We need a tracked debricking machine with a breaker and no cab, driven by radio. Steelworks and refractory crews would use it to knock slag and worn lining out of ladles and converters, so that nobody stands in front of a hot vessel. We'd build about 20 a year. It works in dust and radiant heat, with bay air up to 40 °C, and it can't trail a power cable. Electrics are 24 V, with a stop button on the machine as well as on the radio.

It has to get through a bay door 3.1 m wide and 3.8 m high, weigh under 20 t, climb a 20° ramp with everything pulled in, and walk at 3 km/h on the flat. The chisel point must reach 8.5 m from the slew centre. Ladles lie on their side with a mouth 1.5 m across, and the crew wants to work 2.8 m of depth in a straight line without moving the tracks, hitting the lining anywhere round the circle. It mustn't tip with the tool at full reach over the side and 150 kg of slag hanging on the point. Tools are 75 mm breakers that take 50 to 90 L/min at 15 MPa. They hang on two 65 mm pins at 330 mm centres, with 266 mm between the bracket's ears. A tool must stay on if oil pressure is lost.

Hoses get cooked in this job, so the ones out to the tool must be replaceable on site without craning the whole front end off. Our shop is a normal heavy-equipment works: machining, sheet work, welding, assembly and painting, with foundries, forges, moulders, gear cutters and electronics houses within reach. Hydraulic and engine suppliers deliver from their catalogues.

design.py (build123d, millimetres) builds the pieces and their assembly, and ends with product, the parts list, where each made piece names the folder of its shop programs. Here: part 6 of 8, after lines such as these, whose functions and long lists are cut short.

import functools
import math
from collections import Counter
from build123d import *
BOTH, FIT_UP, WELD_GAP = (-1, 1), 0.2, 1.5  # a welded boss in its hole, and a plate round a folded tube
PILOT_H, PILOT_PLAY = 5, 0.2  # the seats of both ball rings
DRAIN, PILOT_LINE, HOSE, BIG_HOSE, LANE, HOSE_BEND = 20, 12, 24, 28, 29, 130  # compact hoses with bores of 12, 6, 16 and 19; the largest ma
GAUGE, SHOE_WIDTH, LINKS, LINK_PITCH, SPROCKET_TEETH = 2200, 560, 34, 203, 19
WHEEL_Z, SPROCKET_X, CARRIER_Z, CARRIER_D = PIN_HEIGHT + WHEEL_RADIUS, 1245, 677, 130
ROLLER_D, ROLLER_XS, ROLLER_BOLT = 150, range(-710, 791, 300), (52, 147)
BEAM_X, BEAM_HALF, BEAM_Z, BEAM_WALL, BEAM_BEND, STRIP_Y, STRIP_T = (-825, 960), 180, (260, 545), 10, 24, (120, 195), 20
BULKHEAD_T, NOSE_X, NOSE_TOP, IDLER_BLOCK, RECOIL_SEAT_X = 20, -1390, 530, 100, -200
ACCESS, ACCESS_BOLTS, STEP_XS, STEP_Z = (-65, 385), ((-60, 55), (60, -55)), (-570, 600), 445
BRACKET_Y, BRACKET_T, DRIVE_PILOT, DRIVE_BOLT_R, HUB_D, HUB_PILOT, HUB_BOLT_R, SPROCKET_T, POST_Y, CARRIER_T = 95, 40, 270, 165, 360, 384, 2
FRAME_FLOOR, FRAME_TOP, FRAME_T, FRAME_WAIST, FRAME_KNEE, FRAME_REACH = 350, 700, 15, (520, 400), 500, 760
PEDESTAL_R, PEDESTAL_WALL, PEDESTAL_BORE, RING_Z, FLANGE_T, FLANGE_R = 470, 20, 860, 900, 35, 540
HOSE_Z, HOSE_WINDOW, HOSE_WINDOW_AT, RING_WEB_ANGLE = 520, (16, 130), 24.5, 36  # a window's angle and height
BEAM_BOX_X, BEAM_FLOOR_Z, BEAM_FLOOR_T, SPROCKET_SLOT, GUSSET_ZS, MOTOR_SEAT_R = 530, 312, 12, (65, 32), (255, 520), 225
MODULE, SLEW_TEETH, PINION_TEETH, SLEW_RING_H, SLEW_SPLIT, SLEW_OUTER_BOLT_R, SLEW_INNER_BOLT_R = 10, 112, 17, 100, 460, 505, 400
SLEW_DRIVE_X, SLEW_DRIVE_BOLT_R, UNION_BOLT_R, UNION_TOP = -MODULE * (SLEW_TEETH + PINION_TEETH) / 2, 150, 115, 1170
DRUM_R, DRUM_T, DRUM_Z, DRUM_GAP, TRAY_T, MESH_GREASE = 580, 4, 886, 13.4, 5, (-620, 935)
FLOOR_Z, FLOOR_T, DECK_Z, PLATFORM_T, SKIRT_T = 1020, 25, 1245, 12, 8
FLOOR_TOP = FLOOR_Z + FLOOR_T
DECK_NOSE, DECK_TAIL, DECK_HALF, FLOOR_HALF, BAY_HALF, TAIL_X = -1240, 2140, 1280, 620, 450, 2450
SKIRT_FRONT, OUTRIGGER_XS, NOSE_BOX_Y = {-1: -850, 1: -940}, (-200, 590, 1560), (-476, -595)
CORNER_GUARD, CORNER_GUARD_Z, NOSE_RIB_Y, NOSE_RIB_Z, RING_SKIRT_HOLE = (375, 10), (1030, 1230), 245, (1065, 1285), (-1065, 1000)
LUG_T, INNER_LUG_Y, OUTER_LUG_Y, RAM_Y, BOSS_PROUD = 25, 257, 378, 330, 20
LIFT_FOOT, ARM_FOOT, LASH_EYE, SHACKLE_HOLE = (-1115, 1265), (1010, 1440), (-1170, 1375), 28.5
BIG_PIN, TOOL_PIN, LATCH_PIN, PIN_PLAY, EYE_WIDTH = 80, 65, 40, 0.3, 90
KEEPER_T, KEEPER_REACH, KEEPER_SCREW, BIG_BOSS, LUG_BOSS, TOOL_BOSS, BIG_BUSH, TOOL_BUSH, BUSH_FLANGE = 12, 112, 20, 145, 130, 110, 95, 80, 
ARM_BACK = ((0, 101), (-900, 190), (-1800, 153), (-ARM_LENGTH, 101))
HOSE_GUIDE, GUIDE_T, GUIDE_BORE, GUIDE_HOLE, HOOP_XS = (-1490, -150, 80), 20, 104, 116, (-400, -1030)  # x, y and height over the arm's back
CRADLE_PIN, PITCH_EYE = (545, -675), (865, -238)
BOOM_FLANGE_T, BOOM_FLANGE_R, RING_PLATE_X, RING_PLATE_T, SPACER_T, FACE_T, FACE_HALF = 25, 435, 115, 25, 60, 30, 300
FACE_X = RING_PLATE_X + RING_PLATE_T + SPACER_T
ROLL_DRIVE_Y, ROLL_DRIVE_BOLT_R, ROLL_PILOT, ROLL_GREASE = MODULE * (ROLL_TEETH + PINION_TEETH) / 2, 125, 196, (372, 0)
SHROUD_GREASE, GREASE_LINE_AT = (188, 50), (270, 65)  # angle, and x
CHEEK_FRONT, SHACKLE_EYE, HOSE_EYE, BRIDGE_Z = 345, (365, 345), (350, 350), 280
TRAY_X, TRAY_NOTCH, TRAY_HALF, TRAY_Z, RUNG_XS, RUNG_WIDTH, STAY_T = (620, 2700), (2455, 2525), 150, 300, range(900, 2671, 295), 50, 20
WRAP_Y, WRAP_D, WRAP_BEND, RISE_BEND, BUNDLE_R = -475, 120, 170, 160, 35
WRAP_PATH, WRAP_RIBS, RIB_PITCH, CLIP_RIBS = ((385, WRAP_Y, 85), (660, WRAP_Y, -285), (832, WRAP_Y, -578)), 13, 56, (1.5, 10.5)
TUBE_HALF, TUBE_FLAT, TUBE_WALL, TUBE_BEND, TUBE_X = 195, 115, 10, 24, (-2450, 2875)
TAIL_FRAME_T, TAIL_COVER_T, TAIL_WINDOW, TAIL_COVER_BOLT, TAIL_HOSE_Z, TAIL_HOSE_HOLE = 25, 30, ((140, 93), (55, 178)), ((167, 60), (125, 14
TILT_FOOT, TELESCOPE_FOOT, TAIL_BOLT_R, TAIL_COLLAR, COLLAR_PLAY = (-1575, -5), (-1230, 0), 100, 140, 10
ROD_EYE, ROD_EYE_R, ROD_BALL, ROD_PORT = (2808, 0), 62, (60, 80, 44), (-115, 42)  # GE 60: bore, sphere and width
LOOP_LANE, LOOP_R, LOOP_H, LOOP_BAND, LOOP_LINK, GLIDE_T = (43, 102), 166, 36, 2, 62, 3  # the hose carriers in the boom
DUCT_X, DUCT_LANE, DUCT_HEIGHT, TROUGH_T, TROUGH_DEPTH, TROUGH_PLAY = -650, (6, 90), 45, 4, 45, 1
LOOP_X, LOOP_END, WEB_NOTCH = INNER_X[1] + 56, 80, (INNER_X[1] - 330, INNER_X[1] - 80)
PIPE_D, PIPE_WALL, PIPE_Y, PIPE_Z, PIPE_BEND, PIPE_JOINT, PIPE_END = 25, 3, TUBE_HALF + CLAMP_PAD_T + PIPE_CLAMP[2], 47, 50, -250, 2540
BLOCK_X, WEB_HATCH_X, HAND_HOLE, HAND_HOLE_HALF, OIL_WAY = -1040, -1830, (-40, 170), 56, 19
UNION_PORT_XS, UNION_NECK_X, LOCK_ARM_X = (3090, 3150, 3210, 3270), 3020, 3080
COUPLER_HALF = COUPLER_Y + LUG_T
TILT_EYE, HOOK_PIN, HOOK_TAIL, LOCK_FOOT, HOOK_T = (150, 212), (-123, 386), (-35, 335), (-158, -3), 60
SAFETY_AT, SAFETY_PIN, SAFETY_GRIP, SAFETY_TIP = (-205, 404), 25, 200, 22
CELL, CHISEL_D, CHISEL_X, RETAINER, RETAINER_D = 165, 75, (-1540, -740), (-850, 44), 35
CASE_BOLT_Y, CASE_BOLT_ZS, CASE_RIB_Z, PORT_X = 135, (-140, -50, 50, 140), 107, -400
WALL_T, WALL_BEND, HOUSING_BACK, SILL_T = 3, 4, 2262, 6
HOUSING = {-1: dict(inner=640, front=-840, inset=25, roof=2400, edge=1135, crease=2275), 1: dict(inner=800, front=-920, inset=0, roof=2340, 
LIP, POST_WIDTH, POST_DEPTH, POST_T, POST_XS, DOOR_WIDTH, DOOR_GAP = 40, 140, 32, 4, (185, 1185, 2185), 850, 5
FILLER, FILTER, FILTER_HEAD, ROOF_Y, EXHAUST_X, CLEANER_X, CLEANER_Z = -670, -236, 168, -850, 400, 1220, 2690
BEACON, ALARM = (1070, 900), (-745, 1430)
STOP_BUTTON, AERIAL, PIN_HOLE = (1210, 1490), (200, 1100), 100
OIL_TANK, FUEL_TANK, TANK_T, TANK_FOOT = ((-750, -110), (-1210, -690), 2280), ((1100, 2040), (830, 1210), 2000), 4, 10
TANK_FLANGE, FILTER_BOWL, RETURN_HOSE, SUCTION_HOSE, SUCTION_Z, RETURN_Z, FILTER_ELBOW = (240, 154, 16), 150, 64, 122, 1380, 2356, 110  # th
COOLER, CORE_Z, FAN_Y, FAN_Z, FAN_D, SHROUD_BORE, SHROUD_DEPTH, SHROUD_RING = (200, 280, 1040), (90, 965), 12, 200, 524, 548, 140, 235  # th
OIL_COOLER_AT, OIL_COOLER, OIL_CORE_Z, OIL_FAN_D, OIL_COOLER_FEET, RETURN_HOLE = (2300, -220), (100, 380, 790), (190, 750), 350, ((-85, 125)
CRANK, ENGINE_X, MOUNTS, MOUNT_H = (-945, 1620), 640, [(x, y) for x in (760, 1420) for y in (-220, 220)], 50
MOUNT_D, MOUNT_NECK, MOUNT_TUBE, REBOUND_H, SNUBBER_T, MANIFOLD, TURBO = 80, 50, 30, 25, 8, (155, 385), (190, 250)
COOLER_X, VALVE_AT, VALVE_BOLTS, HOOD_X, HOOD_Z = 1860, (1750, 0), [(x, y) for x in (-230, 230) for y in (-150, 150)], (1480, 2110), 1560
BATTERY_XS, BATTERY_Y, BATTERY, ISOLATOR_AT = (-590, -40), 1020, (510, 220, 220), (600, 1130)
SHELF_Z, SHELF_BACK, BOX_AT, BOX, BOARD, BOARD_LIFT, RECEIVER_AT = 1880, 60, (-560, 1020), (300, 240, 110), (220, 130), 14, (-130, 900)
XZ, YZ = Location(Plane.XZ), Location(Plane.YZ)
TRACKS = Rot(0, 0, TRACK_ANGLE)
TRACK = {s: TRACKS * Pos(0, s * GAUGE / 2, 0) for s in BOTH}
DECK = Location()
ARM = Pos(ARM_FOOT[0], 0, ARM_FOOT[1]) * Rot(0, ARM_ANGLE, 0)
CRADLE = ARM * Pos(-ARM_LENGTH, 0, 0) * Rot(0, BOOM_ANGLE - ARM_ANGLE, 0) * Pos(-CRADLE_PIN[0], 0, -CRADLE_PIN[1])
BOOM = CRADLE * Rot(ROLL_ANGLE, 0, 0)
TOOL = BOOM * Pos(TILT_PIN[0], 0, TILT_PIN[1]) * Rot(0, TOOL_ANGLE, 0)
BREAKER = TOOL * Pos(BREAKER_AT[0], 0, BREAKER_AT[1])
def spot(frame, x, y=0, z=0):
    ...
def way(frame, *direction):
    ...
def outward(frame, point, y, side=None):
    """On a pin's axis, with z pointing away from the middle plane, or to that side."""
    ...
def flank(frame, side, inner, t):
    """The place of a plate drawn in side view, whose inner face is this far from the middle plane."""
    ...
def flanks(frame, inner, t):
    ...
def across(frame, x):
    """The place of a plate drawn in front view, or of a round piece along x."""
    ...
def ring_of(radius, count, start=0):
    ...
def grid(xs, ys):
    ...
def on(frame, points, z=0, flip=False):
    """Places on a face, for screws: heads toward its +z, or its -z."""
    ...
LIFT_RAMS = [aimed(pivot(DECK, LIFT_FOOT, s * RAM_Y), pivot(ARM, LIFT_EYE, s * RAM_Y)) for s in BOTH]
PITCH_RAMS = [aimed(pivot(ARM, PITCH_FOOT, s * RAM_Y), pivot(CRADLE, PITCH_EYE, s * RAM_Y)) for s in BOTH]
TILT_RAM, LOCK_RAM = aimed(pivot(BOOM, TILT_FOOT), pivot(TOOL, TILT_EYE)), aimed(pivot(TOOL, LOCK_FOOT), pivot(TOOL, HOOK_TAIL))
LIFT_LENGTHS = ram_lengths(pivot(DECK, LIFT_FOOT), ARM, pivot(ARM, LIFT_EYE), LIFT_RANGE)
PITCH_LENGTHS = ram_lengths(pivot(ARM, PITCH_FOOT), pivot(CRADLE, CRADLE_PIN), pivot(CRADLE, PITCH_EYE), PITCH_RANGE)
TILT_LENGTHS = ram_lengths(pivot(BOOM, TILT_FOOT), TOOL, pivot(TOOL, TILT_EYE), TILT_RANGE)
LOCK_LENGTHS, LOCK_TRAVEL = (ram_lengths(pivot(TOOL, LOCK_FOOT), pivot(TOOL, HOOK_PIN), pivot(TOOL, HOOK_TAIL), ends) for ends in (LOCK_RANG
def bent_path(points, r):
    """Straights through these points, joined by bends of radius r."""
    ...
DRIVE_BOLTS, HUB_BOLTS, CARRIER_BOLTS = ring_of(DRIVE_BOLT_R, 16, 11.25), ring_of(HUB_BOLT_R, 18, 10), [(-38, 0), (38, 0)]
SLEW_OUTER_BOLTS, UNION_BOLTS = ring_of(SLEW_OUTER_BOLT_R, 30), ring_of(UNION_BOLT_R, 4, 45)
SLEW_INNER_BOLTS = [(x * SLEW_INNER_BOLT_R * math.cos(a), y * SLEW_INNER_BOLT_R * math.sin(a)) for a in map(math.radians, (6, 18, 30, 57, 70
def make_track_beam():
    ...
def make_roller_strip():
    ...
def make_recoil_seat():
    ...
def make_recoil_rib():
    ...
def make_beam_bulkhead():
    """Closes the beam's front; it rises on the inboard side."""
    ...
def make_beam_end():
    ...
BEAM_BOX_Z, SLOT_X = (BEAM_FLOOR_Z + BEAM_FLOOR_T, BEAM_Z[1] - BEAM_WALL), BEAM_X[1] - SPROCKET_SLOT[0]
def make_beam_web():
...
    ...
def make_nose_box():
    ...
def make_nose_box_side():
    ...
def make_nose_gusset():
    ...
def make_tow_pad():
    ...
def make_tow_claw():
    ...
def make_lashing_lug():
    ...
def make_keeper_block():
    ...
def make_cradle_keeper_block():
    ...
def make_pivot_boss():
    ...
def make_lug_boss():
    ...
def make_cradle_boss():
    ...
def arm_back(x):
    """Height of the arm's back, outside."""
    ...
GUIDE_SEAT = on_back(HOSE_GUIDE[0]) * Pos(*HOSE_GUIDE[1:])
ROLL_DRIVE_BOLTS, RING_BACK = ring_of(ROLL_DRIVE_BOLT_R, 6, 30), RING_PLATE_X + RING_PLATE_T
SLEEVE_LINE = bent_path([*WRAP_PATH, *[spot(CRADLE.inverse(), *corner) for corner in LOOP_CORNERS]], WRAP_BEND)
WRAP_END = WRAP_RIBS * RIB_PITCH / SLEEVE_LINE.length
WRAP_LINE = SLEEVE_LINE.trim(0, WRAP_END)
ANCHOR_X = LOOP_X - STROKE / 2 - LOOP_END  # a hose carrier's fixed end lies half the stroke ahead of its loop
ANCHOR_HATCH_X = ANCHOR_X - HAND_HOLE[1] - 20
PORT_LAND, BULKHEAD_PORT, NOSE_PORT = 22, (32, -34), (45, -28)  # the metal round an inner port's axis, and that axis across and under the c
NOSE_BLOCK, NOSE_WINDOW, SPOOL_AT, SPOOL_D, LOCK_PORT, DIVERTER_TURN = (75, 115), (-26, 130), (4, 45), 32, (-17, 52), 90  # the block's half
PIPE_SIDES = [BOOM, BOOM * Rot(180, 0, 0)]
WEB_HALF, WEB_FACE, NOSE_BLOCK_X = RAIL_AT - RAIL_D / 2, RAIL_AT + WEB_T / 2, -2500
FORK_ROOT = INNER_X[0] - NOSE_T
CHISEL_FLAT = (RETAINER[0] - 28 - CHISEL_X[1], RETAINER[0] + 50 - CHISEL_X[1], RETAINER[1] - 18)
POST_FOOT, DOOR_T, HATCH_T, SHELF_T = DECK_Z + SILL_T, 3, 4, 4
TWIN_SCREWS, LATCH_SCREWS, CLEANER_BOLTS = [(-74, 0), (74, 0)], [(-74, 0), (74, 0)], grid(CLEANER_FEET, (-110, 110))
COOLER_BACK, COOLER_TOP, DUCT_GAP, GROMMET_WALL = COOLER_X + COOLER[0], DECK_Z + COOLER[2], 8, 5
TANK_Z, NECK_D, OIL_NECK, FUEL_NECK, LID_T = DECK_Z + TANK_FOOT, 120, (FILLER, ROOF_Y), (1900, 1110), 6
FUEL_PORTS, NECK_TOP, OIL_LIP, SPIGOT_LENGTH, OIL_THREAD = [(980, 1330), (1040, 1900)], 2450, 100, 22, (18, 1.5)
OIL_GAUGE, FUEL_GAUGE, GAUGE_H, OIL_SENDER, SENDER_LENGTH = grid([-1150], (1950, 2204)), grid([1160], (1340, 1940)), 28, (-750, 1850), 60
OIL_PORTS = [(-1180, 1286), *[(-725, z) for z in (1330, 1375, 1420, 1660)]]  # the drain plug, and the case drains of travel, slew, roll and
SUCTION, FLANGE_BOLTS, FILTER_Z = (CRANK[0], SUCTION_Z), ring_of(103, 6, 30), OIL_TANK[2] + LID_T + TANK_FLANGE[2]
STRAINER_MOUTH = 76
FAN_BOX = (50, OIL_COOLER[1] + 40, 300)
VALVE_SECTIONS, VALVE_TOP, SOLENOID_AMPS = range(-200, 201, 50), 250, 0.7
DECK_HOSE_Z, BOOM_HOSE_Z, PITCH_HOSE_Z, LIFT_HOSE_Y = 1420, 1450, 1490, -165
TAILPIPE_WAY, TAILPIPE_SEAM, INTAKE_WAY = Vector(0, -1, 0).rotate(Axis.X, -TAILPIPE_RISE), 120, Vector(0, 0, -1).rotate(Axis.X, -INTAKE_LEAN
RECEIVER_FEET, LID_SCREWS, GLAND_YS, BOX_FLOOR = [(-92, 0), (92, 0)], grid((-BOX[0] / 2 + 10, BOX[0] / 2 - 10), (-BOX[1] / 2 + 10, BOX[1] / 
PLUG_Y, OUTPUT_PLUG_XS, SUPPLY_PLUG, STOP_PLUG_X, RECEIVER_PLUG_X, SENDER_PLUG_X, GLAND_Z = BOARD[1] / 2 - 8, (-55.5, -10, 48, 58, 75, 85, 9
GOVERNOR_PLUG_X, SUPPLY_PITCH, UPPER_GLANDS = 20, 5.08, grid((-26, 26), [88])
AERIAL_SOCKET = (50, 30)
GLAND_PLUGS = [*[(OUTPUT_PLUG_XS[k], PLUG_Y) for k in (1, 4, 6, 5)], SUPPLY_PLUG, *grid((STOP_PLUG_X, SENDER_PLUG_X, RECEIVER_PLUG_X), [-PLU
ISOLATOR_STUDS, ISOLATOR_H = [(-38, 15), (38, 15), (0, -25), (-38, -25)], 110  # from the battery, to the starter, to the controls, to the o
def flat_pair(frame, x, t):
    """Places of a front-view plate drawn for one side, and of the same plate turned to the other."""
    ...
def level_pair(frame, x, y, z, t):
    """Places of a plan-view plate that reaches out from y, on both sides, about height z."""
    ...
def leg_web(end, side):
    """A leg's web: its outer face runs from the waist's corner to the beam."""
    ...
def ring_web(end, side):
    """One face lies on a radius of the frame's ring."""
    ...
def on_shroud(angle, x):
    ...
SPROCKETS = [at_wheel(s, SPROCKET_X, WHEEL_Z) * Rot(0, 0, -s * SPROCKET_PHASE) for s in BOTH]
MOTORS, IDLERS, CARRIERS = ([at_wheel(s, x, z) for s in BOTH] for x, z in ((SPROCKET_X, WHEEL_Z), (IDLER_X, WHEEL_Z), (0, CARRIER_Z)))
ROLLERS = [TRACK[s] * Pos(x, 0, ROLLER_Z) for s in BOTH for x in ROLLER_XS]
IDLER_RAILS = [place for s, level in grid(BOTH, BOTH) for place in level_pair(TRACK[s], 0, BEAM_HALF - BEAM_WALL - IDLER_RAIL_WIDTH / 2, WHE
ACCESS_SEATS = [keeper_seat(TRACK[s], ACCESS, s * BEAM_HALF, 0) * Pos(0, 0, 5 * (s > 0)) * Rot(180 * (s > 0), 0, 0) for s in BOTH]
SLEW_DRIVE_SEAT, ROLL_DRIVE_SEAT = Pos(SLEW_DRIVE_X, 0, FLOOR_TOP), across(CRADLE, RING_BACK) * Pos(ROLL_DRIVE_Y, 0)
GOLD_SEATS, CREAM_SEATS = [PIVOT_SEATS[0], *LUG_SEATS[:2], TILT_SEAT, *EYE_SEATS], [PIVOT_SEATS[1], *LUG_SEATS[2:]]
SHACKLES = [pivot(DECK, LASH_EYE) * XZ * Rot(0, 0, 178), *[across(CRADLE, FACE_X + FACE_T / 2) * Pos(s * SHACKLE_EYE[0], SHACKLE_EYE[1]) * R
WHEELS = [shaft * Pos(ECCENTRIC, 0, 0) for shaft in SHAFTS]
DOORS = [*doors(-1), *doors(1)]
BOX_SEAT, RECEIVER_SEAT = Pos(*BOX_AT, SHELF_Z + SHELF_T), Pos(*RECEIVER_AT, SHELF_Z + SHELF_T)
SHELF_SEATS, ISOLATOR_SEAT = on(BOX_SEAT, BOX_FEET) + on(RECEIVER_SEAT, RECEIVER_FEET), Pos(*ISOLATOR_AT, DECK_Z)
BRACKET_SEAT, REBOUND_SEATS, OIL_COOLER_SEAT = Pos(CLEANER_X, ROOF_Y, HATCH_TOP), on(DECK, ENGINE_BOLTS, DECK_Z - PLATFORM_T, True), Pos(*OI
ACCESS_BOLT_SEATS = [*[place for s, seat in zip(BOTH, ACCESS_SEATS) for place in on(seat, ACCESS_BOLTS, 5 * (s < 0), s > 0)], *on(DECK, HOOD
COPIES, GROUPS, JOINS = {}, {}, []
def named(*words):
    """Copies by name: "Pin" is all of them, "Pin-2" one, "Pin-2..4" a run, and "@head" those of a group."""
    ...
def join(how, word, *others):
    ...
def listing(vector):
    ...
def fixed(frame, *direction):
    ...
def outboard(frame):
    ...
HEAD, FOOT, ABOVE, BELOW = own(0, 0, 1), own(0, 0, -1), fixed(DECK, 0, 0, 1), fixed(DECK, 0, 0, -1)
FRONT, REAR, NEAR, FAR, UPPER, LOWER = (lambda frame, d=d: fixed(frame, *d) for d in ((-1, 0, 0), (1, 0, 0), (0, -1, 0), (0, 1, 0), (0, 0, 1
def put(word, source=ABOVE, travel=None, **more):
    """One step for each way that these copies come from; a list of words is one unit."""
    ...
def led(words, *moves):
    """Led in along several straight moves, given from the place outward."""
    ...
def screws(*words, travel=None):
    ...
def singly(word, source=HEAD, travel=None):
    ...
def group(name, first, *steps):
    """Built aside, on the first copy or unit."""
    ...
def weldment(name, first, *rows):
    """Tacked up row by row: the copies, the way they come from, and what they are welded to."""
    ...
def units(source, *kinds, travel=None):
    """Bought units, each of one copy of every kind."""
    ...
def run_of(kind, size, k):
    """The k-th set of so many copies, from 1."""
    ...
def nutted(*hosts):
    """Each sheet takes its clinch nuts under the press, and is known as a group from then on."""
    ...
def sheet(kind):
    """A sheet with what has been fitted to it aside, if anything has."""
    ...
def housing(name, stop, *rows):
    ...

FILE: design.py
def housings():
    out, front = outboard(DECK), FRONT(DECK)
    steps = nutted("Near shell", "Far shell", "Far rear wall", "Far front wall", *[f"{name} {kind} post" for name, kind in grid(("Near", "Far"), ("front", "hinge", "rear"))],
                   "Cabinet shelf", "Cabinet cover", "Cleaner bracket", "Near door", "Far door")
    steps += weldment("near rear wall-1", "Near rear wall-1", ("Inner duct", front, "Near rear wall"), ("Outer duct", front, "Near rear wall", "Inner duct")) + housing("Near", "Door stop-1")
    steps += group("near housing", "@near frame", put("Duct seal", front, 30))
    steps += housing("Far", "Door stop-2", (sheet("Cabinet shelf"), out, "Far shell", "Far front wall"), ("Front band", front, "Far front wall"), ("Side band", NEAR(DECK), "Far shell"))
    steps += group("control box", "Control box-1", put("Valve board", ABOVE, 150), screws("Board screw"), put("Control lid"), screws("Lid screw"))
    steps += put("@near housing", ABOVE, 1400) + put("@far frame", ABOVE, 1300) + singly("Foot bolt") + screws("Filler cap", "Wide grommet", "Return grommet", "Wall plug")
    steps += put("@control box", out, 500) + put("Radio receiver", out, 400) + led(["Shelf screw"], Vector(0, 0, 140), Vector(0, 600, 0))
    steps += screws("Beacon", "Travel alarm", "Stop button", "Radio aerial", "Panel screw-25..32")
    for clamp, *necks in (("Filler cap", "Oil neck"), ("Fuel cap", "Fuel neck"), ("Exhaust clamp", "Silencer", "Tailpipe"), ("Hump hose", "Intake duct", "Intake pipe"), ("Air cleaner", "Intake pipe"), ("Duct seal", "Inner duct", "Outer duct")):
        join("clamp", clamp, *necks)  # caps, hose and cleaner are drawn in one with their clamps
    for lining in ("Wide grommet", "Return grommet", "Wall plug", "Hatch grommet"):
        join("snap", lining, "Near shell", "Far shell", "Roof hatch")
    steps += weldment("hatch", "Roof hatch-1", ("Hatch end", BELOW, "Roof hatch"), ("Hatch eye", ABOVE, "Roof hatch"), (sheet("Cleaner bracket"), ABOVE, "Roof hatch"))
    steps += weldment("tailpipe", "Tailpipe-1", ("Tailpipe tip", HEAD, "Tailpipe")) + put("@hatch", ABOVE, 200) + screws("Panel screw-17..24", "Hatch grommet") + put("@tailpipe", ABOVE, 300)
    steps += put("Intake pipe", ABOVE, 250) + put("Air cleaner", fixed(DECK, *-INTAKE_WAY), 200) + [step for bolt, (_, y) in zip(named("Roof bolt"), CLEANER_BOLTS) for step in led([bolt], Vector(0, 0, 25), Vector(0, 2 * y, 0))]
    steps += put("Near cover", out) + put("Far cover", out) + screws("Cover bolt", "Panel screw-13..16", "Service cover") + put(sheet("Cabinet cover"), front) + screws("Cabinet handle", "Panel screw-1..12")
    for k, (leaf, place) in enumerate(zip(named("Near door", "Far door"), DOORS), 1):
        steps += group(f"door {k}", f"@{leaf.lower()}", units(HEAD, run_of("Post leaf", 2, k), run_of("Door leaf", 2, k)), screws(run_of("Door screw", 4, k)), units(HEAD, f"Door latch-{k}", f"Latch spindle-{k}"),
                       screws(run_of("Latch screw", 2, k)), put(f"Latch tongue-{k}", FOOT), screws(f"Tongue washer-{k}", f"Door screw-{32 + k}"))
        steps += put(f"@door {k}", fixed(place, -0.8, 0, 0.6), 200, turn={"at": listing(spot(place, DOOR_WIDTH)), "axis": listing(way(place, 0, 1, 0)), "angle": 35})
    return steps + screws("Door screw-17..32")


# ================================================================ words for joints

def hinge(name, on, moves, place, direction=(0, 1, 0), limits=None, **more):
    return {"name": name, "type": "hinge", "on": on, "moves": moves, "at": listing(place.position), "axis": listing(way(place, *direction)), **({"range": list(limits)} if limits else {}), **more}


def slide(name, on, moves, place, direction, limits, **more):
    return {**hinge(name, on, moves, place, direction, [round(v, 2) for v in limits], **more), "type": "slide"}


def spindle(name, on, place, **more):
    """A wheel that turns all round its own z."""
    return hinge(name, on, name, place, (0, 0, 1), **more)


SIDES = ("near", "far")
# Each cylinder: its name, the bodies at its foot and at its eye, its frames, its lengths, and its barrel and rod
CYLINDERS = [*[(f"{side} lift", "deck", "arm", frames, LIFT_LENGTHS, f"Lift barrel-{k}", f"Lift rod-{k}") for k, (side, frames) in enumerate(zip(SIDES, LIFT_RAMS), 1)],
             *[(f"{side} pitch", "arm", "cradle", frames, PITCH_LENGTHS, f"Pitch barrel-{k}", f"Pitch rod-{k}") for k, (side, frames) in enumerate(zip(SIDES, PITCH_RAMS), 1)],
             ("tilt", "inner boom", "tool", TILT_RAM, TILT_LENGTHS, "Tilt barrel-1", "Tilt rod-1"), ("lock", "tool", "hook", LOCK_RAM, LOCK_LENGTHS, "Lock barrel-1", "Lock rod-1")]
CHISEL_PLAY = (round(RETAINER[0] + math.sqrt((RETAINER_D - PIN_PLAY) ** 2 - (2 * RETAINER[1] - CHISEL_D + PIN_PLAY) ** 2) / 2 - CHISEL_X[1] - CHISEL_FLAT[1], 2), 0)
DOOR_SWING, SAFETY_DRAW = 165, SAFETY_GRIP + SAFETY_TIP + 10


def moving_bodies():
    """Each body takes what the later ones leave of its groups."""
    bodies = {
        "frame": ["@track frame"],
        **{f"{side} sprocket": [f"Travel hub-{k}", f"Sprocket-{k}", run_of("Sprocket bolt", len(HUB_BOLTS), k)] for k, side in enumerate(SIDES, 1)},
        **{f"{side} idler": [f"Idler wheel-{k}"] for k, side in enumerate(SIDES, 1)},
        **{f"{side} upper roller": [f"Upper roller-{k}"] for k, side in enumerate(SIDES, 1)},
        **{f"lower roller {k}": [f"Lower roller-{k}"] for k in range(1, len(ROLLERS) + 1)},
        "deck": ["@upper deck", "@power pack", "@housings", "Slew inner ring", "Centre union spindle", "Pivot pin-1", "Lug pin-1..2", "Pin nipple-1..2", "Keeper-1..3", "Keeper bolt-1..9"],
        "slew pinion": ["Slew pinion"],
        "arm": ["@arm", "Cross pin", "Lock screw", "Pin cap-1..4", "Pin nipple-5..8", "Keeper bolt-31..38"],
        "cradle": ["@cradle", "Tail union housing", "Union elbow", "Stay bolt"],
        "roll pinion": ["Roll pinion"],
        "outer boom": ["@boom", "Roll gear ring", "Flange screw", "Grease nipple-18", "Pipe coupling", "Tail union spindle", "Tail screw"],
        "inner boom": ["@inner frame", "Tail pad", "Pad screw", "Carrier shoe", "Shoe screw", "Telescope barrel", "Nose block", "Block bolt-9..12", "Hand cover-3..4", "Hand cover bolt-9..16",
                       "Tilt pin", "Eye pin-1..2", "Pin nipple-9..10", "Keeper-4..6", "Keeper bolt-10..18"],
        **{f"boom roller {k}": [f"Boom roller-{k}", run_of("Bearing outer ring", 2, k)] for k in range(1, len(WHEELS) + 1)},
        "tool": ["@coupler frame", "Tilt bush", "Grease nipple-5", "Latch pin", "Latch pin bolt", "Linch pin", "Eye pin-3", "Pin nipple-11", "Keeper-7", "Keeper bolt-19..21", "@breaker", "Bracket pin", "Pin cap-5..6", "Keeper bolt-39..42"],
        **{f"shackle {k}": [f"Shackle bow-{k}", f"Shackle pin-{k}"] for k in range(1, len(SHACKLES) + 1)},
        "diverter": ["Diverter spool"], "hook": ["Coupler hook"], "safety pin": ["Safety pin"], "piston": ["Breaker piston"], "chisel": ["Chisel"],
        **{f"{name} {part}": [copy] for name, *_, barrel, eye in CYLINDERS for part, copy in (("barrel", barrel), ("rod", eye))}}
    bodies["lock rod"].append("Clevis pin")
    for ((name, *_), part), bush in zip(grid(CYLINDERS, ("barrel", "rod")), named("Eye bush", "Small eye bush")):
        bodies[f"{name} {part}"].append(bush)
    for k, side in enumerate(SIDES, 1):
        bodies[f"{side} lift barrel"] += [f"@guard {k}", run_of("Guard bolt", 4, k)]
    for k, leaf in enumerate(named("Near door", "Far door"), 1):
        bodies[f"door {k}"] = [f"@{leaf.lower()}", run_of("Door leaf", 2, k), run_of("Door screw", 4, k), f"Door latch-{k}", run_of("Latch screw", 2, k)]
        bodies[f"latch {k}"] = [f"Latch spindle-{k}", f"Latch tongue-{k}", f"Tongue washer-{k}", f"Door screw-{32 + k}"]
    owner = {copy: body for body, words in bodies.items() for copy in named(*words)}
    return {body: [copy for copy in COPIES if owner.get(copy, "frame") == body] for body in bodies}


def stage(name, steps):
    """Steps on the machine itself, remembered under a name."""
    GROUPS[name] = [copy for step in steps for copy in named(*step.get("put", []))]
    return steps


# ================================================================ hoses and cables

ORANGE, RUBBER, SILVER, RED = "#e2501c plastic", "black rubber", "#c4c7cc plastic", "#b3221a plastic"


def leg(body, frame, *corners):
    return [(body, spot(frame, *corner)) for corner in corners]


def line(d, finish, *legs, bend=4.5):
    """A hose or cable led round these corners, each with a bend of so many diameters, or as wide as there is room."""
    bodies, points = zip(*[corner for run in legs for corner in run])
    runs = [b - a for a, b in zip(points, points[1:])]
    wanted = [0, *[max(d, bend * d * math.tan(math.radians(a.get_angle(b)) / 2)) for a, b in zip(runs, runs[1:])], 0]
    room = [min(1, run.length / (a + b or 1)) for run, a, b in zip(runs, wanted, wanted[1:])]
    setback = [w * min(room[max(k - 1, 0):k + 1]) for k, w in enumerate(wanted)]
    heads, stations = [run.normalized() for run in runs], []
    for k, (body, point, reach) in enumerate(zip(bodies, points, setback)):
        a, b = heads[max(k - 1, 0)], heads[min(k, len(runs) - 1)]
        half = math.radians(a.get_angle(b)) / 2
        crown = [(point + (b - a).normalized() * reach * math.tan(half / 2), (a + b).normalized())] if half > 0.4 else []
        for at, heading in [(point - a * reach, a), *crown, (point + b * reach, b)]:
            if k == len(runs) and (at - stations[-1][1]).length < d / 2:
                stations.pop()
            if not stations or (at - stations[-1][1]).length >= d / 2:
                stations.append((body, at, heading))
    return {"d": d, "finish": finish, "through": [[body, [round(v, 2) for v in at], listing(heading)] for body, at, heading in stations]}


def abreast(corners, offset):
    """The corners of a line that keeps this offset from a bundle's middle."""
    points, offset = [Vector(c) for c in corners], Vector(offset)
    heads = [(b - a).normalized() for a, b in zip(points, points[1:])]
    offset -= heads[0] * offset.dot(heads[0])
    path = [points[0] + offset]
    for point, a, b in zip(points[1:], heads, heads[1:] + heads[-1:]):
        mitre = (a + b).normalized()
        path.append(point + offset - a * (offset.dot(mitre) / a.dot(mitre)))
        offset -= mitre * 2 * offset.dot(mitre)
    return [tuple(p) for p in path]


def from_valve(section, lane, z):
    """Straight up from a section's port, in its lane."""
    x = VALVE_AT[0] + VALVE_SECTIONS[section]
    return leg("deck", DECK, (x, lane, FLOOR_TOP + VALVE_TOP), (x, lane, z))


def from_tank(port, *corners):
    """A case drain, from its own port on the oil tank."""
    return leg("deck", DECK, (OIL_TANK[0][1] + SPIGOT_LENGTH, *OIL_PORTS[port]), (135, *OIL_PORTS[port]), *corners)


def deck_hoses():
    """Travel, slew and lift: from the valve under the arm's foot and through the diaphragm."""
    lines = []
    for section, s in grid(range(4), BOTH):
        y = s * LANE * (section + 0.5)
        start = from_valve(section, y, DECK_HOSE_Z) + leg("deck", DECK, (1370, y, DECK_HOSE_Z), (1130, y, 1190 - 40 * (section == 1)))
        if section < 2:
            z = 1145 - 45 * section
            lines.append(line(BIG_HOSE, RUBBER, start, leg("deck", DECK, (520, y, 1190 - 40 * section), (330, s * 52, z), (65, s * 52, z))))
        elif section == 2:
            lines.append(line(BIG_HOSE, RUBBER, start, leg("deck", DECK, (150, y, 1200), (-330, s * 40, FLOOR_TOP + 481), (SLEW_DRIVE_X + 120, s * 40, FLOOR_TOP + 481))))
        else:
            x, ram = 275 + 30 * s, LIFT_RAMS[0][0]
            port, lane = spot(ram, x, 40, 85), LIFT_HOSE_Y
            lines.append(line(BIG_HOSE, ORANGE, start, leg("deck", DECK, (400, y, 1190), (200, y, 1240 + 30 * (s > 0)), (-250, lane, 1250 + 34 * (s > 0)), (-650 + 5 * s, lane, port.Z)),
                              leg("near lift barrel", DECK, (port.X, lane, port.Z), tuple(port))))
    for x, z in ((240, 120), (310, 125)):
        lines.append(line(HOSE, ORANGE, leg("near lift barrel", LIFT_RAMS[0][0], (x, 40, z)), leg("far lift barrel", LIFT_RAMS[1][0], (x, -40, z))))
    for s, (d, rise, height) in grid(BOTH, ((DRAIN, -28, -62), (BIG_HOSE, -3, -25), (BIG_HOSE, 26, 25), (PILOT_LINE, 47, 60))):  # to each travel motor: drain, two ways, shift
        z, port = HOSE_Z + rise, (SPROCKET_X - 95, s * (GAUGE / 2 - 252), WHEEL_Z + height)
        lines.append(line(d, RUBBER, leg("frame", TRACKS, (82, s * 37, z), (440, s * 200, z), (640, s * 200, z), (930, port[1], port[2]), port)))
    return [*lines,
            line(PILOT_LINE, RUBBER, leg("deck", DECK, (VALVE_AT[0] - 230, 90, 1088), (1420, 90, 1088), (1300, 170, 1100), (0, 170, 1100), (0, 75, 1100))),
            line(DRAIN, RUBBER, from_tank(1, (135, -560, 1330), (135, -380, 1368), (135, -205, 1368), (90, -205, 1100), (0, -170, 1100), (0, -75, 1100)), bend=3.5),
            line(DRAIN, RUBBER, from_tank(2, (135, -560, 1375), (135, -380, 1400), (135, 0, 1400), (SLEW_DRIVE_X + 105, 0, 1400)))]


def arm_leg(lane, *xs, layer=0):
    return leg("arm", ARM, *[(x, lane, arm_back(x) + BIG_HOSE / 2 + 4 + layer) for x in xs])


def onto_arm(section, lane, z):
    """From the valve in a free bow over the arm's foot."""
    return from_valve(section, lane, z) + leg("deck", DECK, (1400, lane, z), (1230, lane, 1680)) + leg("arm", ARM, (-40, lane, 260)) + arm_leg(lane, -330, ARM_BACK[1][0])


def marks(path, start=0, step=42):
    """Places along a path, from 0 to 1: close together round its bends, and none within its straights."""
    count = round((1 - start) * path.length / step)
    places = [start + (1 - start) * k / count for k in range(count + 1)]
    return [start, *[k for before, k, after in zip(places, places[1:], places[2:]) if (path % before).get_angle(path % after) > 1], 1]


def carried_by(point):
    # The whole loop opens as the cradle pitches down; it is drawn moving with the arm as far as the outer cheek
    return "cradle" if point[1] < WRAP_Y + WRAP_D / 3 or point[2] > 0 else "arm"


def sleeve_end(path, start=0):
    # A free end of the hose sleeve, which bends with its hoses; drawn without its ribs
    return {"d": GUIDE_BORE, "finish": RUBBER, "through": [[carried_by(tuple(path @ k)), [round(v, 2) for v in spot(CRADLE, *path @ k)], listing(way(CRADLE, *path % k))] for k in marks(path, start)]}


def boom_hoses():
    """Roll, telescope, tilt and breaker: up the arm, through the guide, the sleeve and the cheek's eye, and along the tray. They lie loose in the sleeve, and are laid untwisted at half the pitch range."""
    (eye_x, eye_z), top = HOSE_EYE, Vector(WRAP_PATH[0])
    rise = bent_path([top, top - WRAP_LINE % 0 * 60, (eye_x, WRAP_Y, eye_z), (eye_x, -INNER_LUG_Y, eye_z)], RISE_BEND)
    middle = [*[tuple(SLEEVE_LINE @ k) for k in marks(SLEEVE_LINE)[:0:-1]], *[tuple(rise @ k) for k in marks(rise)]]
    in_sleeve = lambda strand: [(carried_by(centre), spot(CRADLE, *point)) for centre, point in zip(middle[1:-1], strand[1:])]
    before_guide = lambda strand: [("arm", spot(CRADLE, *strand[0]) + way(GUIDE_SEAT, 0, 0, 75))]
    strands = sorted((abreast(middle, way(CRADLE.inverse() * GUIDE_SEAT, *p)) for p in ring_of(BUNDLE_R, 8, 10)), key=lambda s: s[0][1])
    lines = [sleeve_end(SLEEVE_LINE, WRAP_END), sleeve_end(rise)]
    hose = lambda d, *more: lines.append(line(d, *more, bend=HOSE_BEND / d))
    for k, strand in enumerate(strands):
        lane, rank = LANE * (k - 3.5), sorted(strands, key=lambda s: -s[-1][0]).index(strand)
        start = onto_arm(4 + rank // 2, lane, BOOM_HOSE_Z) + arm_leg(lane, HOOP_XS[1] - 90) + before_guide(strand) + in_sleeve(strand)
        x, _, z = strand[-1]
        if rank > 5:
            y = ROLL_DRIVE_Y + 40 * (2 * rank - 13)
            hose(HOSE, RUBBER, start, leg("cradle", CRADLE, (x, 400, z), (RING_BACK + 388.5, y, 290), (RING_BACK + 388.5, y, 97.5)))
        elif rank > 3:
            y, port, above = LANE * (rank - 4) - TRAY_HALF, UNION_PORT_XS[7 - rank], LANE * (5 - rank)
            hose(HOSE, RUBBER, start, leg("cradle", CRADLE, (x, y + 90, z), (600, y + 60, TRAY_Z + 95), (800, y, TRAY_Z + 90), (2550, y, TRAY_Z + 90), (port - 280, 130, TRAY_Z + 110 + above), (port, 130, 330 + above), (port, 130, 95)))
        else:
            d = BIG_HOSE if rank > 1 else HOSE
            y, port, level = LANE * rank - 130, UNION_PORT_XS[rank], TRAY_Z + 12 + d / 2
            hose(d, ORANGE, start, leg("cradle", CRADLE, (x, y, z), (600, y, level), (2850, y, level), (port, -130, 200 + 15 * rank), (port, -130, 95)))
    drain = from_tank(3, (135, -480, 1420), (1330, -480, 1420), (1440, -300, 1520), (1400, 0, 1540), (1250, 0, 1700)) + leg("arm", ARM, (-40, 0, 288))
    drain += arm_leg(0, -330, ARM_BACK[1][0], HOOP_XS[1] - 90, layer=24) + before_guide(middle) + in_sleeve(middle)
    hose(DRAIN, RUBBER, drain, leg("cradle", CRADLE, (eye_x, 330, eye_z), (eye_x + 15, 460, eye_z + 50), (RING_BACK + 290, ROLL_DRIVE_Y, eye_z + 10), (RING_BACK + 290, ROLL_DRIVE_Y, 82.5)))
    for side, (level, d) in grid(PIPE_SIDES, ((-1, HOSE), (1, BIG_HOSE))):  # the near side's upper pipe and the far side's lower one serve the breaker
        lines.append(line(d, ORANGE, leg("outer boom", side, (UNION_NECK_X, -41, level * 16), (UNION_NECK_X, -PIPE_Y - 20, level * 80), (2780, -PIPE_Y, level * PIPE_Z), (PIPE_END + 36, -PIPE_Y, level * PIPE_Z))))
    for s in BOTH:  # to the telescope's rod
        x, z = ROD_EYE[0] + ROD_PORT[0], s * TAIL_HOSE_Z
        lines.append(line(HOSE, RUBBER, leg("outer boom", BOOM, (UNION_NECK_X, 0, s * 44), (UNION_NECK_X, 0, z), (x, 0, z), (x, 0, s * ROD_PORT[1]))))
    stud = spot(CRADLE.inverse() * on_shroud(*GREASE_LINE_AT), 0, 0, 22)
    grease = leg("cradle", CRADLE, tuple(stud), (stud.X, 0, -535), (100, -80, -612), (130, -185, -690), (160, -275, -640), (FACE_X, -275, -640))
    strap = [(TRAY_X[1] + 25, y, TRAY_Z + z) for y, z in ((-146, 26), (-146, 44), (-25, 44), (-25, 8), (-146, 8), (-146, 25))]  # round the hoses where they leave the tray
    return [*lines, line(10, RUBBER, grease), line(5, RUBBER, leg("cradle", CRADLE, *strap))]


def pitch_hoses():
    lines = []
    for s in BOTH:
        lane = s * LANE * 4.5
        start = from_valve(8, s * LANE / 2, PITCH_HOSE_Z) + leg("deck", DECK, (1650, lane, PITCH_HOSE_Z)) + onto_arm(8, lane, PITCH_HOSE_Z)[2:-1] + arm_leg(lane, -650)
        port = spot(PITCH_RAMS[s > 0][0], 215 + 10 * s, -s * 40, -100)
        lines.append(line(BIG_HOSE, RUBBER, start, leg(f"{SIDES[s > 0]} pitch barrel", DECK, (port.X, lane, port.Z - 10), tuple(port))))
        lines.append(line(HOSE, RUBBER, leg("near pitch barrel", PITCH_RAMS[0][0], (215 - 45 * s, 40, -100)), leg("far pitch barrel", PITCH_RAMS[1][0], (215 - 45 * s, -40, -100))))
    return lines


def nose_hoses():
    """Inside the boom a tilt hose and a breaker hose share each carrier; two sleeved ones hang from the nose to the breaker."""
    lines, (port_y, port_z), nose_y, nose_z = [], (BULKHEAD_PORT[0], -TUBE_HALF - BULKHEAD_PORT[1]), NOSE_PORT[0], WEB_FACE + NOSE_PORT[1]
    for (s, side), (d, port, lane, dive, inside) in grid(zip(BOTH, PIPE_SIDES), ((BIG_HOSE, -port_y, -85, -76, (-102, 78)), (HOSE, port_y, -58, -48, (-52, 100)))):
        duct = [(x, lane + 14, -LOOP_R) for x in (DUCT_X - 70, ANCHOR_HATCH_X)]
        loop = leg("outer boom", side, (BLOCK_X + 35, port, port_z), (BLOCK_X + 120, port, port_z), *duct, (ANCHOR_X - 30, lane, -LOOP_R), (ANCHOR_X + LOOP_END / 2, lane, -LOOP_R))
        loop += leg("inner boom", side, (LOOP_X + LOOP_R, lane, -LOOP_R), (LOOP_X + LOOP_R, lane, LOOP_R), (WEB_NOTCH[1] - 30, lane, LOOP_R), (WEB_NOTCH[0] + 70, dive, 92), (WEB_NOTCH[0] - 250, *inside), (TELESCOPE_FOOT[0] + 500, *inside))
        if d == HOSE:
            lines.append(line(d, RUBBER, loop, leg("tilt barrel", TILT_RAM[0], (-150, 70, s * 97), (170, 70, s * 97), (170, 70, s * 30)), bend=LOOP_R / d))  # the last bend is its swept steel elbow
        else:
            nose = leg("inner boom", BOOM, (TELESCOPE_FOOT[0] + 120, s * 102, 78), (-2200, s * 102, 78), (-2370, s * nose_y, nose_z), (NOSE_BLOCK_X + 35, s * nose_y, nose_z))
            lines.append(line(d, RUBBER, loop, nose, bend=LOOP_R / d))
    for s in BOTH:  # to the coupler's lock, in a loop that closes on the coupler's tube as the tool tilts
        port, x, y = 135 + 65 * s, NOSE_BLOCK_X + LOCK_PORT[0], s * LOCK_PORT[1]
        lines.append(line(10, RUBBER, leg("inner boom", BOOM, (x, y, nose_z - PORT_LAND), (x, y, 50), (NOSE_BLOCK_X + 20, s * 90, -80), (FORK_ROOT - 20, s * 85, -85)),
                          leg("tool", TOOL, (130, s * 80, 70), (30, s * 80, 150)), leg("lock barrel", LOCK_RAM[0], (port, s * 85, 0), (port, s * 35, 0))))
    top = WEB_FACE + NOSE_BLOCK[1] - PORT_LAND
    for s, sag in ((-1, -445), (1, -480)):
        lines.append(line(44, SILVER, leg("inner boom", BOOM, (NOSE_BLOCK_X + SPOOL_AT[0], s * NOSE_BLOCK[0], top), (NOSE_BLOCK_X + 40, s * 340, top + 20), (-2530, s * 340, -20), (-2850, s * 320, -305 + 25 * (s > 0))),
                          leg("tool", BREAKER, (-50, s * 200, sag + 30), (PORT_X, s * 40, sag + 35), (PORT_X, s * 40, -150)), bend=12))
    lanyard = [(HOOK_PIN[0] + x, -COUPLER_HALF - out, HOOK_PIN[1] - drop) for x, out, drop in ((5, 6, 30), (-22, 8, 100), (0, 8, 160), (27, 8, 105), (9, 6, 30))]  # on the upper linch pin's ring
    return [*lines, line(4, RUBBER, leg("tool", TOOL, *lanyard))]

def power_hoses():
    y, z = CRANK
    inlet, top, (wall_x, wall_z) = VALVE_AT[0] + 264, FLOOR_TOP + VALVE_TOP, RETURN_HOLE
    low, high = DECK_Z + CORE_Z[0] / 2, COOLER_TOP - 35  # the cooler's tanks
    hose = lambda d, *corners, bend=4.5: line(d, RUBBER, leg("deck", DECK, *corners), bend=bend)
    return [
        hose(SUCTION_HOSE, (OIL_TANK[0][1] + TANK_FLANGE[2] + STRAINER_MOUTH, *SUCTION), (ENGINE_X - 330, *SUCTION)),
        *[hose(34, (372, y + 135, 1505 + 40 * k), (372, -740, 1505 + 40 * k), (470, -545, 1320 + 45 * k), (1300, -545, 1340 + 45 * k), (1520, -380, 1370 + 45 * k), (inlet, -380, 1430 + 45 * k), (inlet, -75 + 60 * k, 1450 + 45 * k), (inlet, -75 + 60 * k, top)) for k in (0, 1)],
        hose(16, (120, y + 55, z), (120, -770, z), (200, -690, 1320), (260, -590, 1300), (1300, -590, 1280), (1500, -400, 1280), (inlet, -400, 1275), (inlet, -115, 1275)),  # pilot supply
        hose(PILOT_LINE, (inlet - 25, -115, 1255), (inlet - 25, -250, 1255), (1800, -350, 1300), (1500, -430, 1305), (1300, -615, 1300), (320, -615, 1320), (260, -700, 1345), (260, -720, z + 155), (260, y + 50, z + 155)),  # load signal
        hose(PILOT_LINE, (ENGINE_X - 320, y, z + 155), (ENGINE_X - 215, y, z + 155)),  # on to the second regulator
        line(DRAIN, RUBBER, from_tank(4, (215, *OIL_PORTS[4]), (215, y + 115, OIL_PORTS[4][1]))),
        hose(RETURN_HOSE, (inlet + 38, 75, top + 80), (OIL_COOLER_AT[0], 75, top + 80)),
        hose(RETURN_HOSE, (OIL_COOLER_AT[0], -555, top + 80), (2100, -555, top + 80), (1800, -555, wall_z), (600, -555, wall_z), (300, -445, wall_z), (wall_x, -445, wall_z), (wall_x, ROOF_Y, wall_z),
             (wall_x, ROOF_Y, RETURN_Z - FILTER_ELBOW), bend=3),  # outside the housing as far as the oil tank, away from the exhaust
        hose(38, (ENGINE_X + 860, y - 60, z + 420), (1555, y - 60, z + 420), (1640, y - 100, high), (COOLER_X, y - 100, high), bend=3),  # coolant
        hose(38, (ENGINE_X + 880, y, 1400), (1580, y, 1400), (1680, y, low), (COOLER_X, y, low), bend=3),
        hose(60, (ENGINE_X + 555, y + 222, z + TURBO[1] - 68), (ENGINE_X + 555, y + 222, 1420), (1520, y + 222, 1420), (1680, y + 130, low), (COOLER_X, y + 130, low), bend=3),  # charge air, to the cooler and back
        hose(60, (ENGINE_X + 800, y - 158, z + 388), (1500, y - 165, z + 412), (1635, y - 205, high), (COOLER_X, y - 205, high), bend=3),
        *[hose(14, (FUEL_TANK[0][0] - SPIGOT_LENGTH, *port), (x + 150, *port), (x + 110, 800, 1375), (x, 690, 1375), (x, -300, 1375), (x, -480, 1400), (x, lane, 1400), (x + 420, lane, 1400), (x + 420, lane, z - 60), (x + 420, y + 170, z - 60))
          for port, x, lane in zip(FUEL_PORTS, (530, 555), (-705, -687))]]


def wiring():
    post = lambda battery, s: (BATTERY_XS[battery] + s * (BATTERY[0] / 2 - 40), BATTERY_Y + 60, DECK_Z + BATTERY[2] + 20)
    above = lambda p, rise: (p[0], p[1], p[2] + rise)
    minus, plus = post(0, -1), post(1, 1)
    feed, starter, controls, fans = (tuple(spot(ISOLATOR_SEAT, *p, ISOLATOR_H)) for p in ISOLATOR_STUDS)
    inside = lambda k: [(*GLAND_PLUGS[k], BOARD_LIFT + 1.6), (*GLAND_PLUGS[k], GLAND_Z + {0: 24, 1: 6, 6: 14}.get(k, 0)), (BOX[0] / 2 - (14 if k == 3 else 9), GLAND_YS[k], GLAND_Z)]
    gland = lambda k, x: [*[tuple(spot(BOX_SEAT, *p)) for p in inside(k)], (x, BOX_AT[1] + GLAND_YS[k], SHELF_Z + SHELF_T + GLAND_Z)]
    cable = lambda d, finish, *corners: line(d, finish, leg("deck", DECK, *corners))
    in_box = lambda *corners: [tuple(spot(BOX_SEAT, *corner)) for corner in corners]
    return_lane, governor_lane = (at[1:] for at in in_box(*[(0, *p) for p in UPPER_GLANDS]))
    aerial = tuple(spot(RECEIVER_SEAT, *AERIAL_SOCKET, 85))
    fan_box = lambda x, out: tuple(spot(OIL_COOLER_SEAT, FAN_BOX[0] + x, FAN_BOX[1] + out, FAN_BOX[2]))
    out_of_cabinet = lambda k, x, z: [*gland(k, x), (x, BOX_AT[1] + GLAND_YS[k], z)]
    return [
        cable(16, RED, post(0, 1), above(post(0, 1), 70), above(post(1, -1), 70), post(1, -1)),
        cable(16, RUBBER, minus, above(minus, 70), (minus[0], 1200, minus[2] + 70), (minus[0], 1200, 1330), (BATTERY_XS[0], BATTERY_BOLTS[1][1], 1330), (BATTERY_XS[0], BATTERY_BOLTS[1][1], DECK_Z + 10.4)),
        cable(16, RED, plus, above(plus, 70), (*feed[:2], plus[2] + 70), feed),
        cable(16, RED, starter, above(starter, 110), (starter[0], 1020, starter[2] + 110), (500, 880, 1372), (500, -620, 1372), (560, -780, 1290), (560, -1130, 1290), (760, -1150, 1400), (950, CRANK[0] - 215, 1400), (950, CRANK[0] - 215, CRANK[1] - 37)),
        cable(16, RUBBER, (1320, CRANK[0] - 170, 1560), (1320, CRANK[0] - 250, 1560), (1480, CRANK[0] - 250, 1420), (*COOLER_BOLTS[0], 1420), (*COOLER_BOLTS[0], TANK_Z + 7.5)),
        cable(10, RUBBER, *gland(4, 230), (230, 990, 1700), (*controls[:2], 1600), controls),
        cable(8, RED, fans, above(fans, 75), (600, 900, 1440), (600, 570, 1440), (800, 565, 1265), (2150, 565, 1265), fan_box(-20, 200), fan_box(-20, 0)),
        cable(8, RUBBER, fan_box(20, 0), fan_box(20, 60), (OIL_COOLER_BOLTS[3][0], 260, 1300), (*OIL_COOLER_BOLTS[3], 1300), (*OIL_COOLER_BOLTS[3], TANK_Z + 7.5)),
        cable(8, RUBBER, *gland(7, RECEIVER_AT[0] - 80)),
        cable(8, RUBBER, *gland(6, -300), (-230, 955, SHELF_Z + 110), (225, 950, SHELF_Z + 110), (225, 950, 1450), (225, 700, 1450), (425, 400, 1372), (425, -490, 1372), (215, -590, 1475), (190, -690, 1475),
              (190, -690, OIL_SENDER[1]), (60, *OIL_SENDER), (OIL_TANK[0][1] + SPIGOT_LENGTH + SENDER_LENGTH, *OIL_SENDER)),
        cable(16, RUBBER, *out_of_cabinet(0, 300, 1420), (300, 520, 1420), (700, 520, 1290), (1380, 520, 1300), (1470, 220, 1300), (VALVE_AT[0] - 200, 220, 1290)),
        cable(12, RUBBER, *out_of_cabinet(1, 400, 1440), (400, 700, 1400), (470, 400, 1372), (470, -590, 1372), (560, -665, 1440), (1100, -665, 1440), (1100, -680, 1600), (1100, CRANK[0] + 170, 1600)),
        cable(8, RUBBER, *gland(3, 120), (120, 1020, 2270), (BEACON[0], BEACON[1], 2270), (*BEACON, HOUSING[1]["roof"])),
        cable(8, RUBBER, *out_of_cabinet(2, 250, 1450), (250, 700, 1450), (445, 400, 1372), (445, -500, 1372), (250, -600, 1460), (160, -670, 1440), (ALARM[0], -675, ALARM[1]), (ALARM[0], -HOUSING[-1]["inner"], ALARM[1])),
        cable(8, RUBBER, *gland(5, -300), (-230, 975, SHELF_Z + 110), (60, 975, SHELF_Z + 110), (350, 975, 2150), (2150, 975, 2150), (2150, *STOP_BUTTON), (HOUSING_BACK - WALL_T, *STOP_BUTTON)),
        cable(6, RUBBER, aerial, above(aerial, 250), (*AERIAL, aerial[2] + 250), (*AERIAL, HOUSING[1]["roof"])),
        cable(6, RUBBER, *in_box((SUPPLY_PLUG[0], SUPPLY_PLUG[1] + SUPPLY_PITCH, BOARD_LIFT + 1.6), (SUPPLY_PLUG[0], *UPPER_GLANDS[0])), (100, *return_lane),
              *[(x, return_lane[0], minus[2]) for x in (100, minus[0])], minus),
        cable(6, RUBBER, *in_box(*[(GOVERNOR_PLUG_X, -PLUG_Y, z) for z in (BOARD_LIFT + 1.6, 40)], (60, *UPPER_GLANDS[1])), (350, *governor_lane), (350, governor_lane[0], 1452),
              (400, 700, 1412), (483, 400, 1396), (483, -520, 1396), (555, -652, 1452), (1085, -652, 1452), (1085, -678, 1600), (1085, CRANK[0] + 170, 1600))]


if __name__ == "__main__":
    assembly = Compound(children=[
        # Track frame
        TRACKS * Pos(0, 0, FRAME_FLOOR) * make_frame_floor(),  # Frame floor-1
        *[across(TRACKS, x) * make_frame_web() for x in (-FRAME_WAIST[0], FRAME_WAIST[0] - FRAME_T)],  # Frame web
        *[leg_web(end, s) * make_leg_web() for end, s in grid(BOTH, BOTH)],  # Leg web
        TRACKS * Pos(0, 0, FRAME_FLOOR + 20) * make_frame_ring(),  # Frame ring-1
        *[ring_web(end, s) * make_ring_web() for end, s in grid(BOTH, BOTH)],  # Ring web
        *[across(TRACK[s], BEAM_X[0]) * make_track_beam() for s in BOTH],  # Track beam
        *[across(TRACK[s], RECOIL_SEAT_X) * Pos(0, WHEEL_Z) * make_recoil_seat() for s in BOTH],  # Recoil seat
        *[TRACK[s] * Pos(RECOIL_SEAT_X + BULKHEAD_T, 0, WHEEL_Z + z) * make_recoil_rib() for s in BOTH for z in (-45 - BULKHEAD_T, 45)],  # Recoil rib
        *[place * make_roller_strip() for s in BOTH for place in level_pair(TRACK[s], 0, ROLLER_BOLT[1], BEAM_Z[0] - STRIP_T / 2, STRIP_T)],  # Roller strip
        *[flat_pair(TRACK[s], BEAM_X[0] - BULKHEAD_T, BULKHEAD_T)[s < 0] * make_beam_bulkhead() for s in BOTH],  # Beam bulkhead
        *[place * make_beam_end() for s in BOTH for place in flat_pair(TRACK[s], BEAM_X[1], BRACKET_T)],  # Beam end
        *[flank(TRACK[s], -s, BRACKET_Y, BRACKET_T) * make_beam_web() for s in BOTH],  # Beam web
        *[flat_pair(TRACK[s], x, BEAM_FLOOR_T)[s < 0] * make_beam_diaphragm() for s, x in grid(BOTH, (BEAM_BOX_X, SLOT_X - BEAM_FLOOR_T))],  # Beam diaphragm
        *[TRACK[s] * Pos(0, 0, BEAM_FLOOR_Z) * make_beam_floor() for s in BOTH],  # Beam floor
        *[across(TRACK[s], NOSE_X) * make_right_idler_cheek() for s in BOTH],  # Right idler cheek
        *[across(TRACK[s], NOSE_X) * make_left_idler_cheek() for s in BOTH],  # Left idler cheek
        *[place * make_idler_rail() for place in IDLER_RAILS],  # Idler rail
        *[place * make_rail_backing() for place in IDLER_RAILS],  # Rail backing
        *[flank(TRACK[s] * Pos(SPROCKET_X, 0, WHEEL_Z), -s, BRACKET_Y, BRACKET_T) * make_drive_bracket() for s in BOTH],  # Drive bracket
        *[level_pair(TRACK[s], BEAM_X[1] + BRACKET_T, BRACKET_Y + BRACKET_T, z, FRAME_T)[s < 0] * make_bracket_gusset() for s, z in grid(BOTH, GUSSET_ZS)],  # Bracket gusset
        *[flank(TRACK[s] * Pos(0, 0, CARRIER_Z), -s, POST_Y, CARRIER_T) * make_carrier_post() for s in BOTH],  # Carrier post
        *[place * make_chain_guard() for s in BOTH for place in flanks(TRACK[s] * Pos(ROLLER_XS[2], 0, BEAM_Z[0] - STRIP_T), STRIP_Y[1] - 14, 12)],  # Chain guard
        *[TRACK[s] * Pos(x, s * BEAM_HALF, STEP_Z) * Rot(0, 0, 90 - 90 * s) * make_track_step() for s, x in grid(BOTH, STEP_XS)],  # Track step
        TRACKS * make_frame_top(),  # Frame top-1
        Pos(0, 0, FRAME_TOP) * make_pedestal(),  # Pedestal-1
        Pos(0, 0, RING_Z - FLANGE_T) * make_pedestal_flange(),  # Pedestal flange-1
        *[Pos(0, 0, DRUM_Z + 2) * Rot(0, 0, 90 * k) * make_gear_tray() for k in range(4)],  # Gear tray
        # Running gear
        *[seat * make_access_cover() for seat in ACCESS_SEATS],  # Access cover
        *[place * make_access_bolt() for place in ACCESS_BOLT_SEATS],  # Access bolt
        *[place * XZ * make_lower_roller() for place in ROLLERS],  # Lower roller
        *[place * make_lower_roller_shaft() for place in ROLLERS],  # Lower roller shaft
        *[place * make_roller_bolt() for roller in ROLLERS for place in on(roller, ROLLER_BOLT_GRID, -12, True)],  # Roller bolt
        *[place * make_upper_roller() for place in CARRIERS],  # Upper roller
        *[place * make_upper_roller_shaft() for place in CARRIERS],  # Upper roller shaft
        *[across(TRACK[s], RECOIL_FRONT) * Pos(0, WHEEL_Z) * make_track_adjuster() for s in BOTH],  # Track adjuster
        *[across(TRACK[s], RECOIL_SPRING[0]) * Pos(0, WHEEL_Z) * make_recoil_coil() for s in BOTH],  # Recoil coil
        *[place * make_idler_wheel() for place in IDLERS],  # Idler wheel
        *[TRACK[s] * Pos(IDLER_X, 0, WHEEL_Z) * make_idler_yoke() for s in BOTH],  # Idler yoke
        *[place * make_travel_motor() for place in MOTORS],  # Travel motor
        *[place * make_travel_hub() for place in SPROCKETS],  # Travel hub
        *[place * make_drive_bolt() for motor in MOTORS for place in on(motor, DRIVE_BOLTS, -BRACKET_Y - BRACKET_T, True)],  # Drive bolt
        *[place * make_carrier_bolt() for carrier in CARRIERS for place in on(carrier, CARRIER_BOLTS, -POST_Y - CARRIER_T, True)],  # Carrier bolt
        *[place * make_sprocket() for place in SPROCKETS],  # Sprocket
        *[place * make_sprocket_bolt() for sprocket in SPROCKETS for place in on(sprocket, HUB_BOLTS, SPROCKET_T / 2 + 22)],  # Sprocket bolt
        *[TRACK[s] * XZ * make_track_chain() for s in BOTH],  # Track chain
        *[TRACK[s] * XZ * link * make_track_shoe() for s in BOTH for link in LINK_PLACES],  # Track shoe
        # Slew
        TRACKS * Pos(0, 0, FRAME_TOP) * make_centre_union_body(),  # Centre union body-1
        Pos(0, 0, FRAME_TOP) * make_centre_union_spindle(),  # Centre union spindle-1
        *[place * make_union_bolt() for place in on(TRACKS, UNION_BOLTS, FRAME_TOP + 20)],  # Union bolt
        Pos(0, 0, RING_Z) * make_slew_gear_ring(),  # Slew gear ring-1
        Pos(0, 0, RING_Z) * make_slew_inner_ring(),  # Slew inner ring-1
        *[place * make_pedestal_bolt() for place in on(DECK, SLEW_OUTER_BOLTS, RING_Z - FLANGE_T, True)],  # Pedestal bolt
        *[place * make_deck_ring_screw() for place in on(DECK, SLEW_INNER_BOLTS, FLOOR_TOP)],  # Deck ring screw
        SLEW_DRIVE_SEAT * Rot(0, 0, -90) * make_slew_drive(),  # Slew drive-1
        SLEW_DRIVE_SEAT * Rot(0, 0, 180) * make_slew_pinion(),  # Slew pinion-1
        *[place * make_slew_drive_screw() for place in on(SLEW_DRIVE_SEAT, SLEW_DRIVE_BOLTS, 28)],  # Slew drive screw
        Pos(0, 0, UNION_TOP) * make_lock_bar(),  # Lock bar-1
        *[Pos(*p, z + LOCK_BAR_T) * make_lock_bar_bolt() for p, z in zip(LOCK_BAR_BOLTS, (UNION_TOP, UNION_TOP, FLOOR_TOP))],  # Lock bar bolt
        # Deck
        Pos(0, 0, FLOOR_Z) * make_deck_floor(),  # Deck floor-1
        Pos(0, 0, RING_Z + SLEW_RING_H - PILOT_H) * make_ring_seat(),  # Ring seat-1
        Pos(0, 0, DRUM_Z) * Rot(0, 0, 180 + DRUM_GAP) * make_slew_drum(),  # Slew drum-1
        Pos(0, 0, DRUM_Z) * make_slew_hood(),  # Slew hood-1
        Pos(0, 0, DRUM_Z - TRAY_T) * make_slew_hood_floor(),  # Slew hood floor-1
        *[place * make_main_girder() for place in flanks(DECK, INNER_LUG_Y, LUG_T)],  # Main girder
        *[place * make_lift_lug() for place in flanks(DECK, OUTER_LUG_Y, LUG_T)],  # Lift lug
        *[place * make_hinge_seat() for place in flanks(DECK, OUTER_LUG_Y, LUG_T)],  # Hinge seat
        across(DECK, DECK_NOSE) * make_deck_nose(),  # Deck nose-1
        across(DECK, OUTRIGGER_XS[1]) * make_deck_diaphragm(),  # Deck diaphragm-1
        across(DECK, DECK_BACK) * make_deck_tail(),  # Deck tail-1
        *[place * make_outrigger() for x in OUTRIGGER_XS for place in flat_pair(DECK, x, 12)],  # Outrigger
        Pos(0, 0, FLOOR_TOP) * make_near_skirt(),  # Near skirt-1
        Pos(0, 0, FLOOR_TOP) * make_far_skirt(),  # Far skirt-1
        *[Pos(SKIRT_FRONT[s], s * DECK_HALF, CORNER_GUARD_Z[s > 0]) * Rot(180 * (s > 0), 0, 0) * make_corner_guard() for s in BOTH],  # Corner guard
        Pos(0, 0, DECK_Z - PLATFORM_T) * make_near_platform(),  # Near platform-1
        Pos(0, 0, DECK_Z - PLATFORM_T) * make_far_platform(),  # Far platform-1
        Pos(0, 0, FLOOR_Z - 58) * make_ring_skirt(),  # Ring skirt-1
        across(DECK, DECK_NOSE) * Pos(0, FLOOR_Z) * make_front_apron(),  # Front apron-1
        Pos(DECK_NOSE + 5, NOSE_BOX_Y[0], FLOOR_TOP) * XZ * make_nose_box(),  # Nose box-1
        Pos(DECK_NOSE + 5, NOSE_BOX_Y[1], FLOOR_TOP) * XZ * make_nose_box_side(),  # Nose box side-1
        across(DECK, DECK_NOSE + 2) * Pos(BAY_HALF - 10, FLOOR_TOP) * make_nose_gusset(),  # Nose gusset-1
        across(DECK, DECK_NOSE - 15) * make_tow_pad(),  # Tow pad-1
        *[across(DECK, DECK_NOSE - 10) * Pos(s * NOSE_RIB_Y, 0) * make_nose_rib() for s in BOTH],  # Nose rib
        *[place * make_tow_claw() for place in flanks(Pos(DECK_NOSE - 15, 0), 70, 20)],  # Tow claw
        flank(DECK, 1, -FACE_T / 2, FACE_T) * make_lashing_lug(),  # Lashing lug-1
        *[outward(frame, point, s * INNER_LUG_Y) * make_pivot_boss() for frame, point in ((DECK, ARM_FOOT), (CRADLE, CRADLE_PIN)) for s in BOTH],  # Pivot boss
        *[outward(DECK, LIFT_FOOT, s * y) * make_lug_boss() for s, y in grid(BOTH, (INNER_LUG_Y - BOSS_PROUD, OUTER_LUG_Y))],  # Lug boss
        *[outward(CRADLE, PITCH_EYE, s * y) * make_cradle_boss() for s, y in grid(BOTH, (INNER_LUG_Y - BOSS_PROUD, OUTER_LUG_Y))],  # Cradle boss
        *[seat * Pos(KEEPER_REACH, 0, -BOSS_PROUD) * make_keeper_block() for seat in GOLD_SEATS[:4]],  # Keeper block
        *[seat * Pos(KEEPER_REACH, 0, -BOSS_PROUD) * make_cradle_keeper_block() for seat in CREAM_SEATS],  # Cradle keeper block
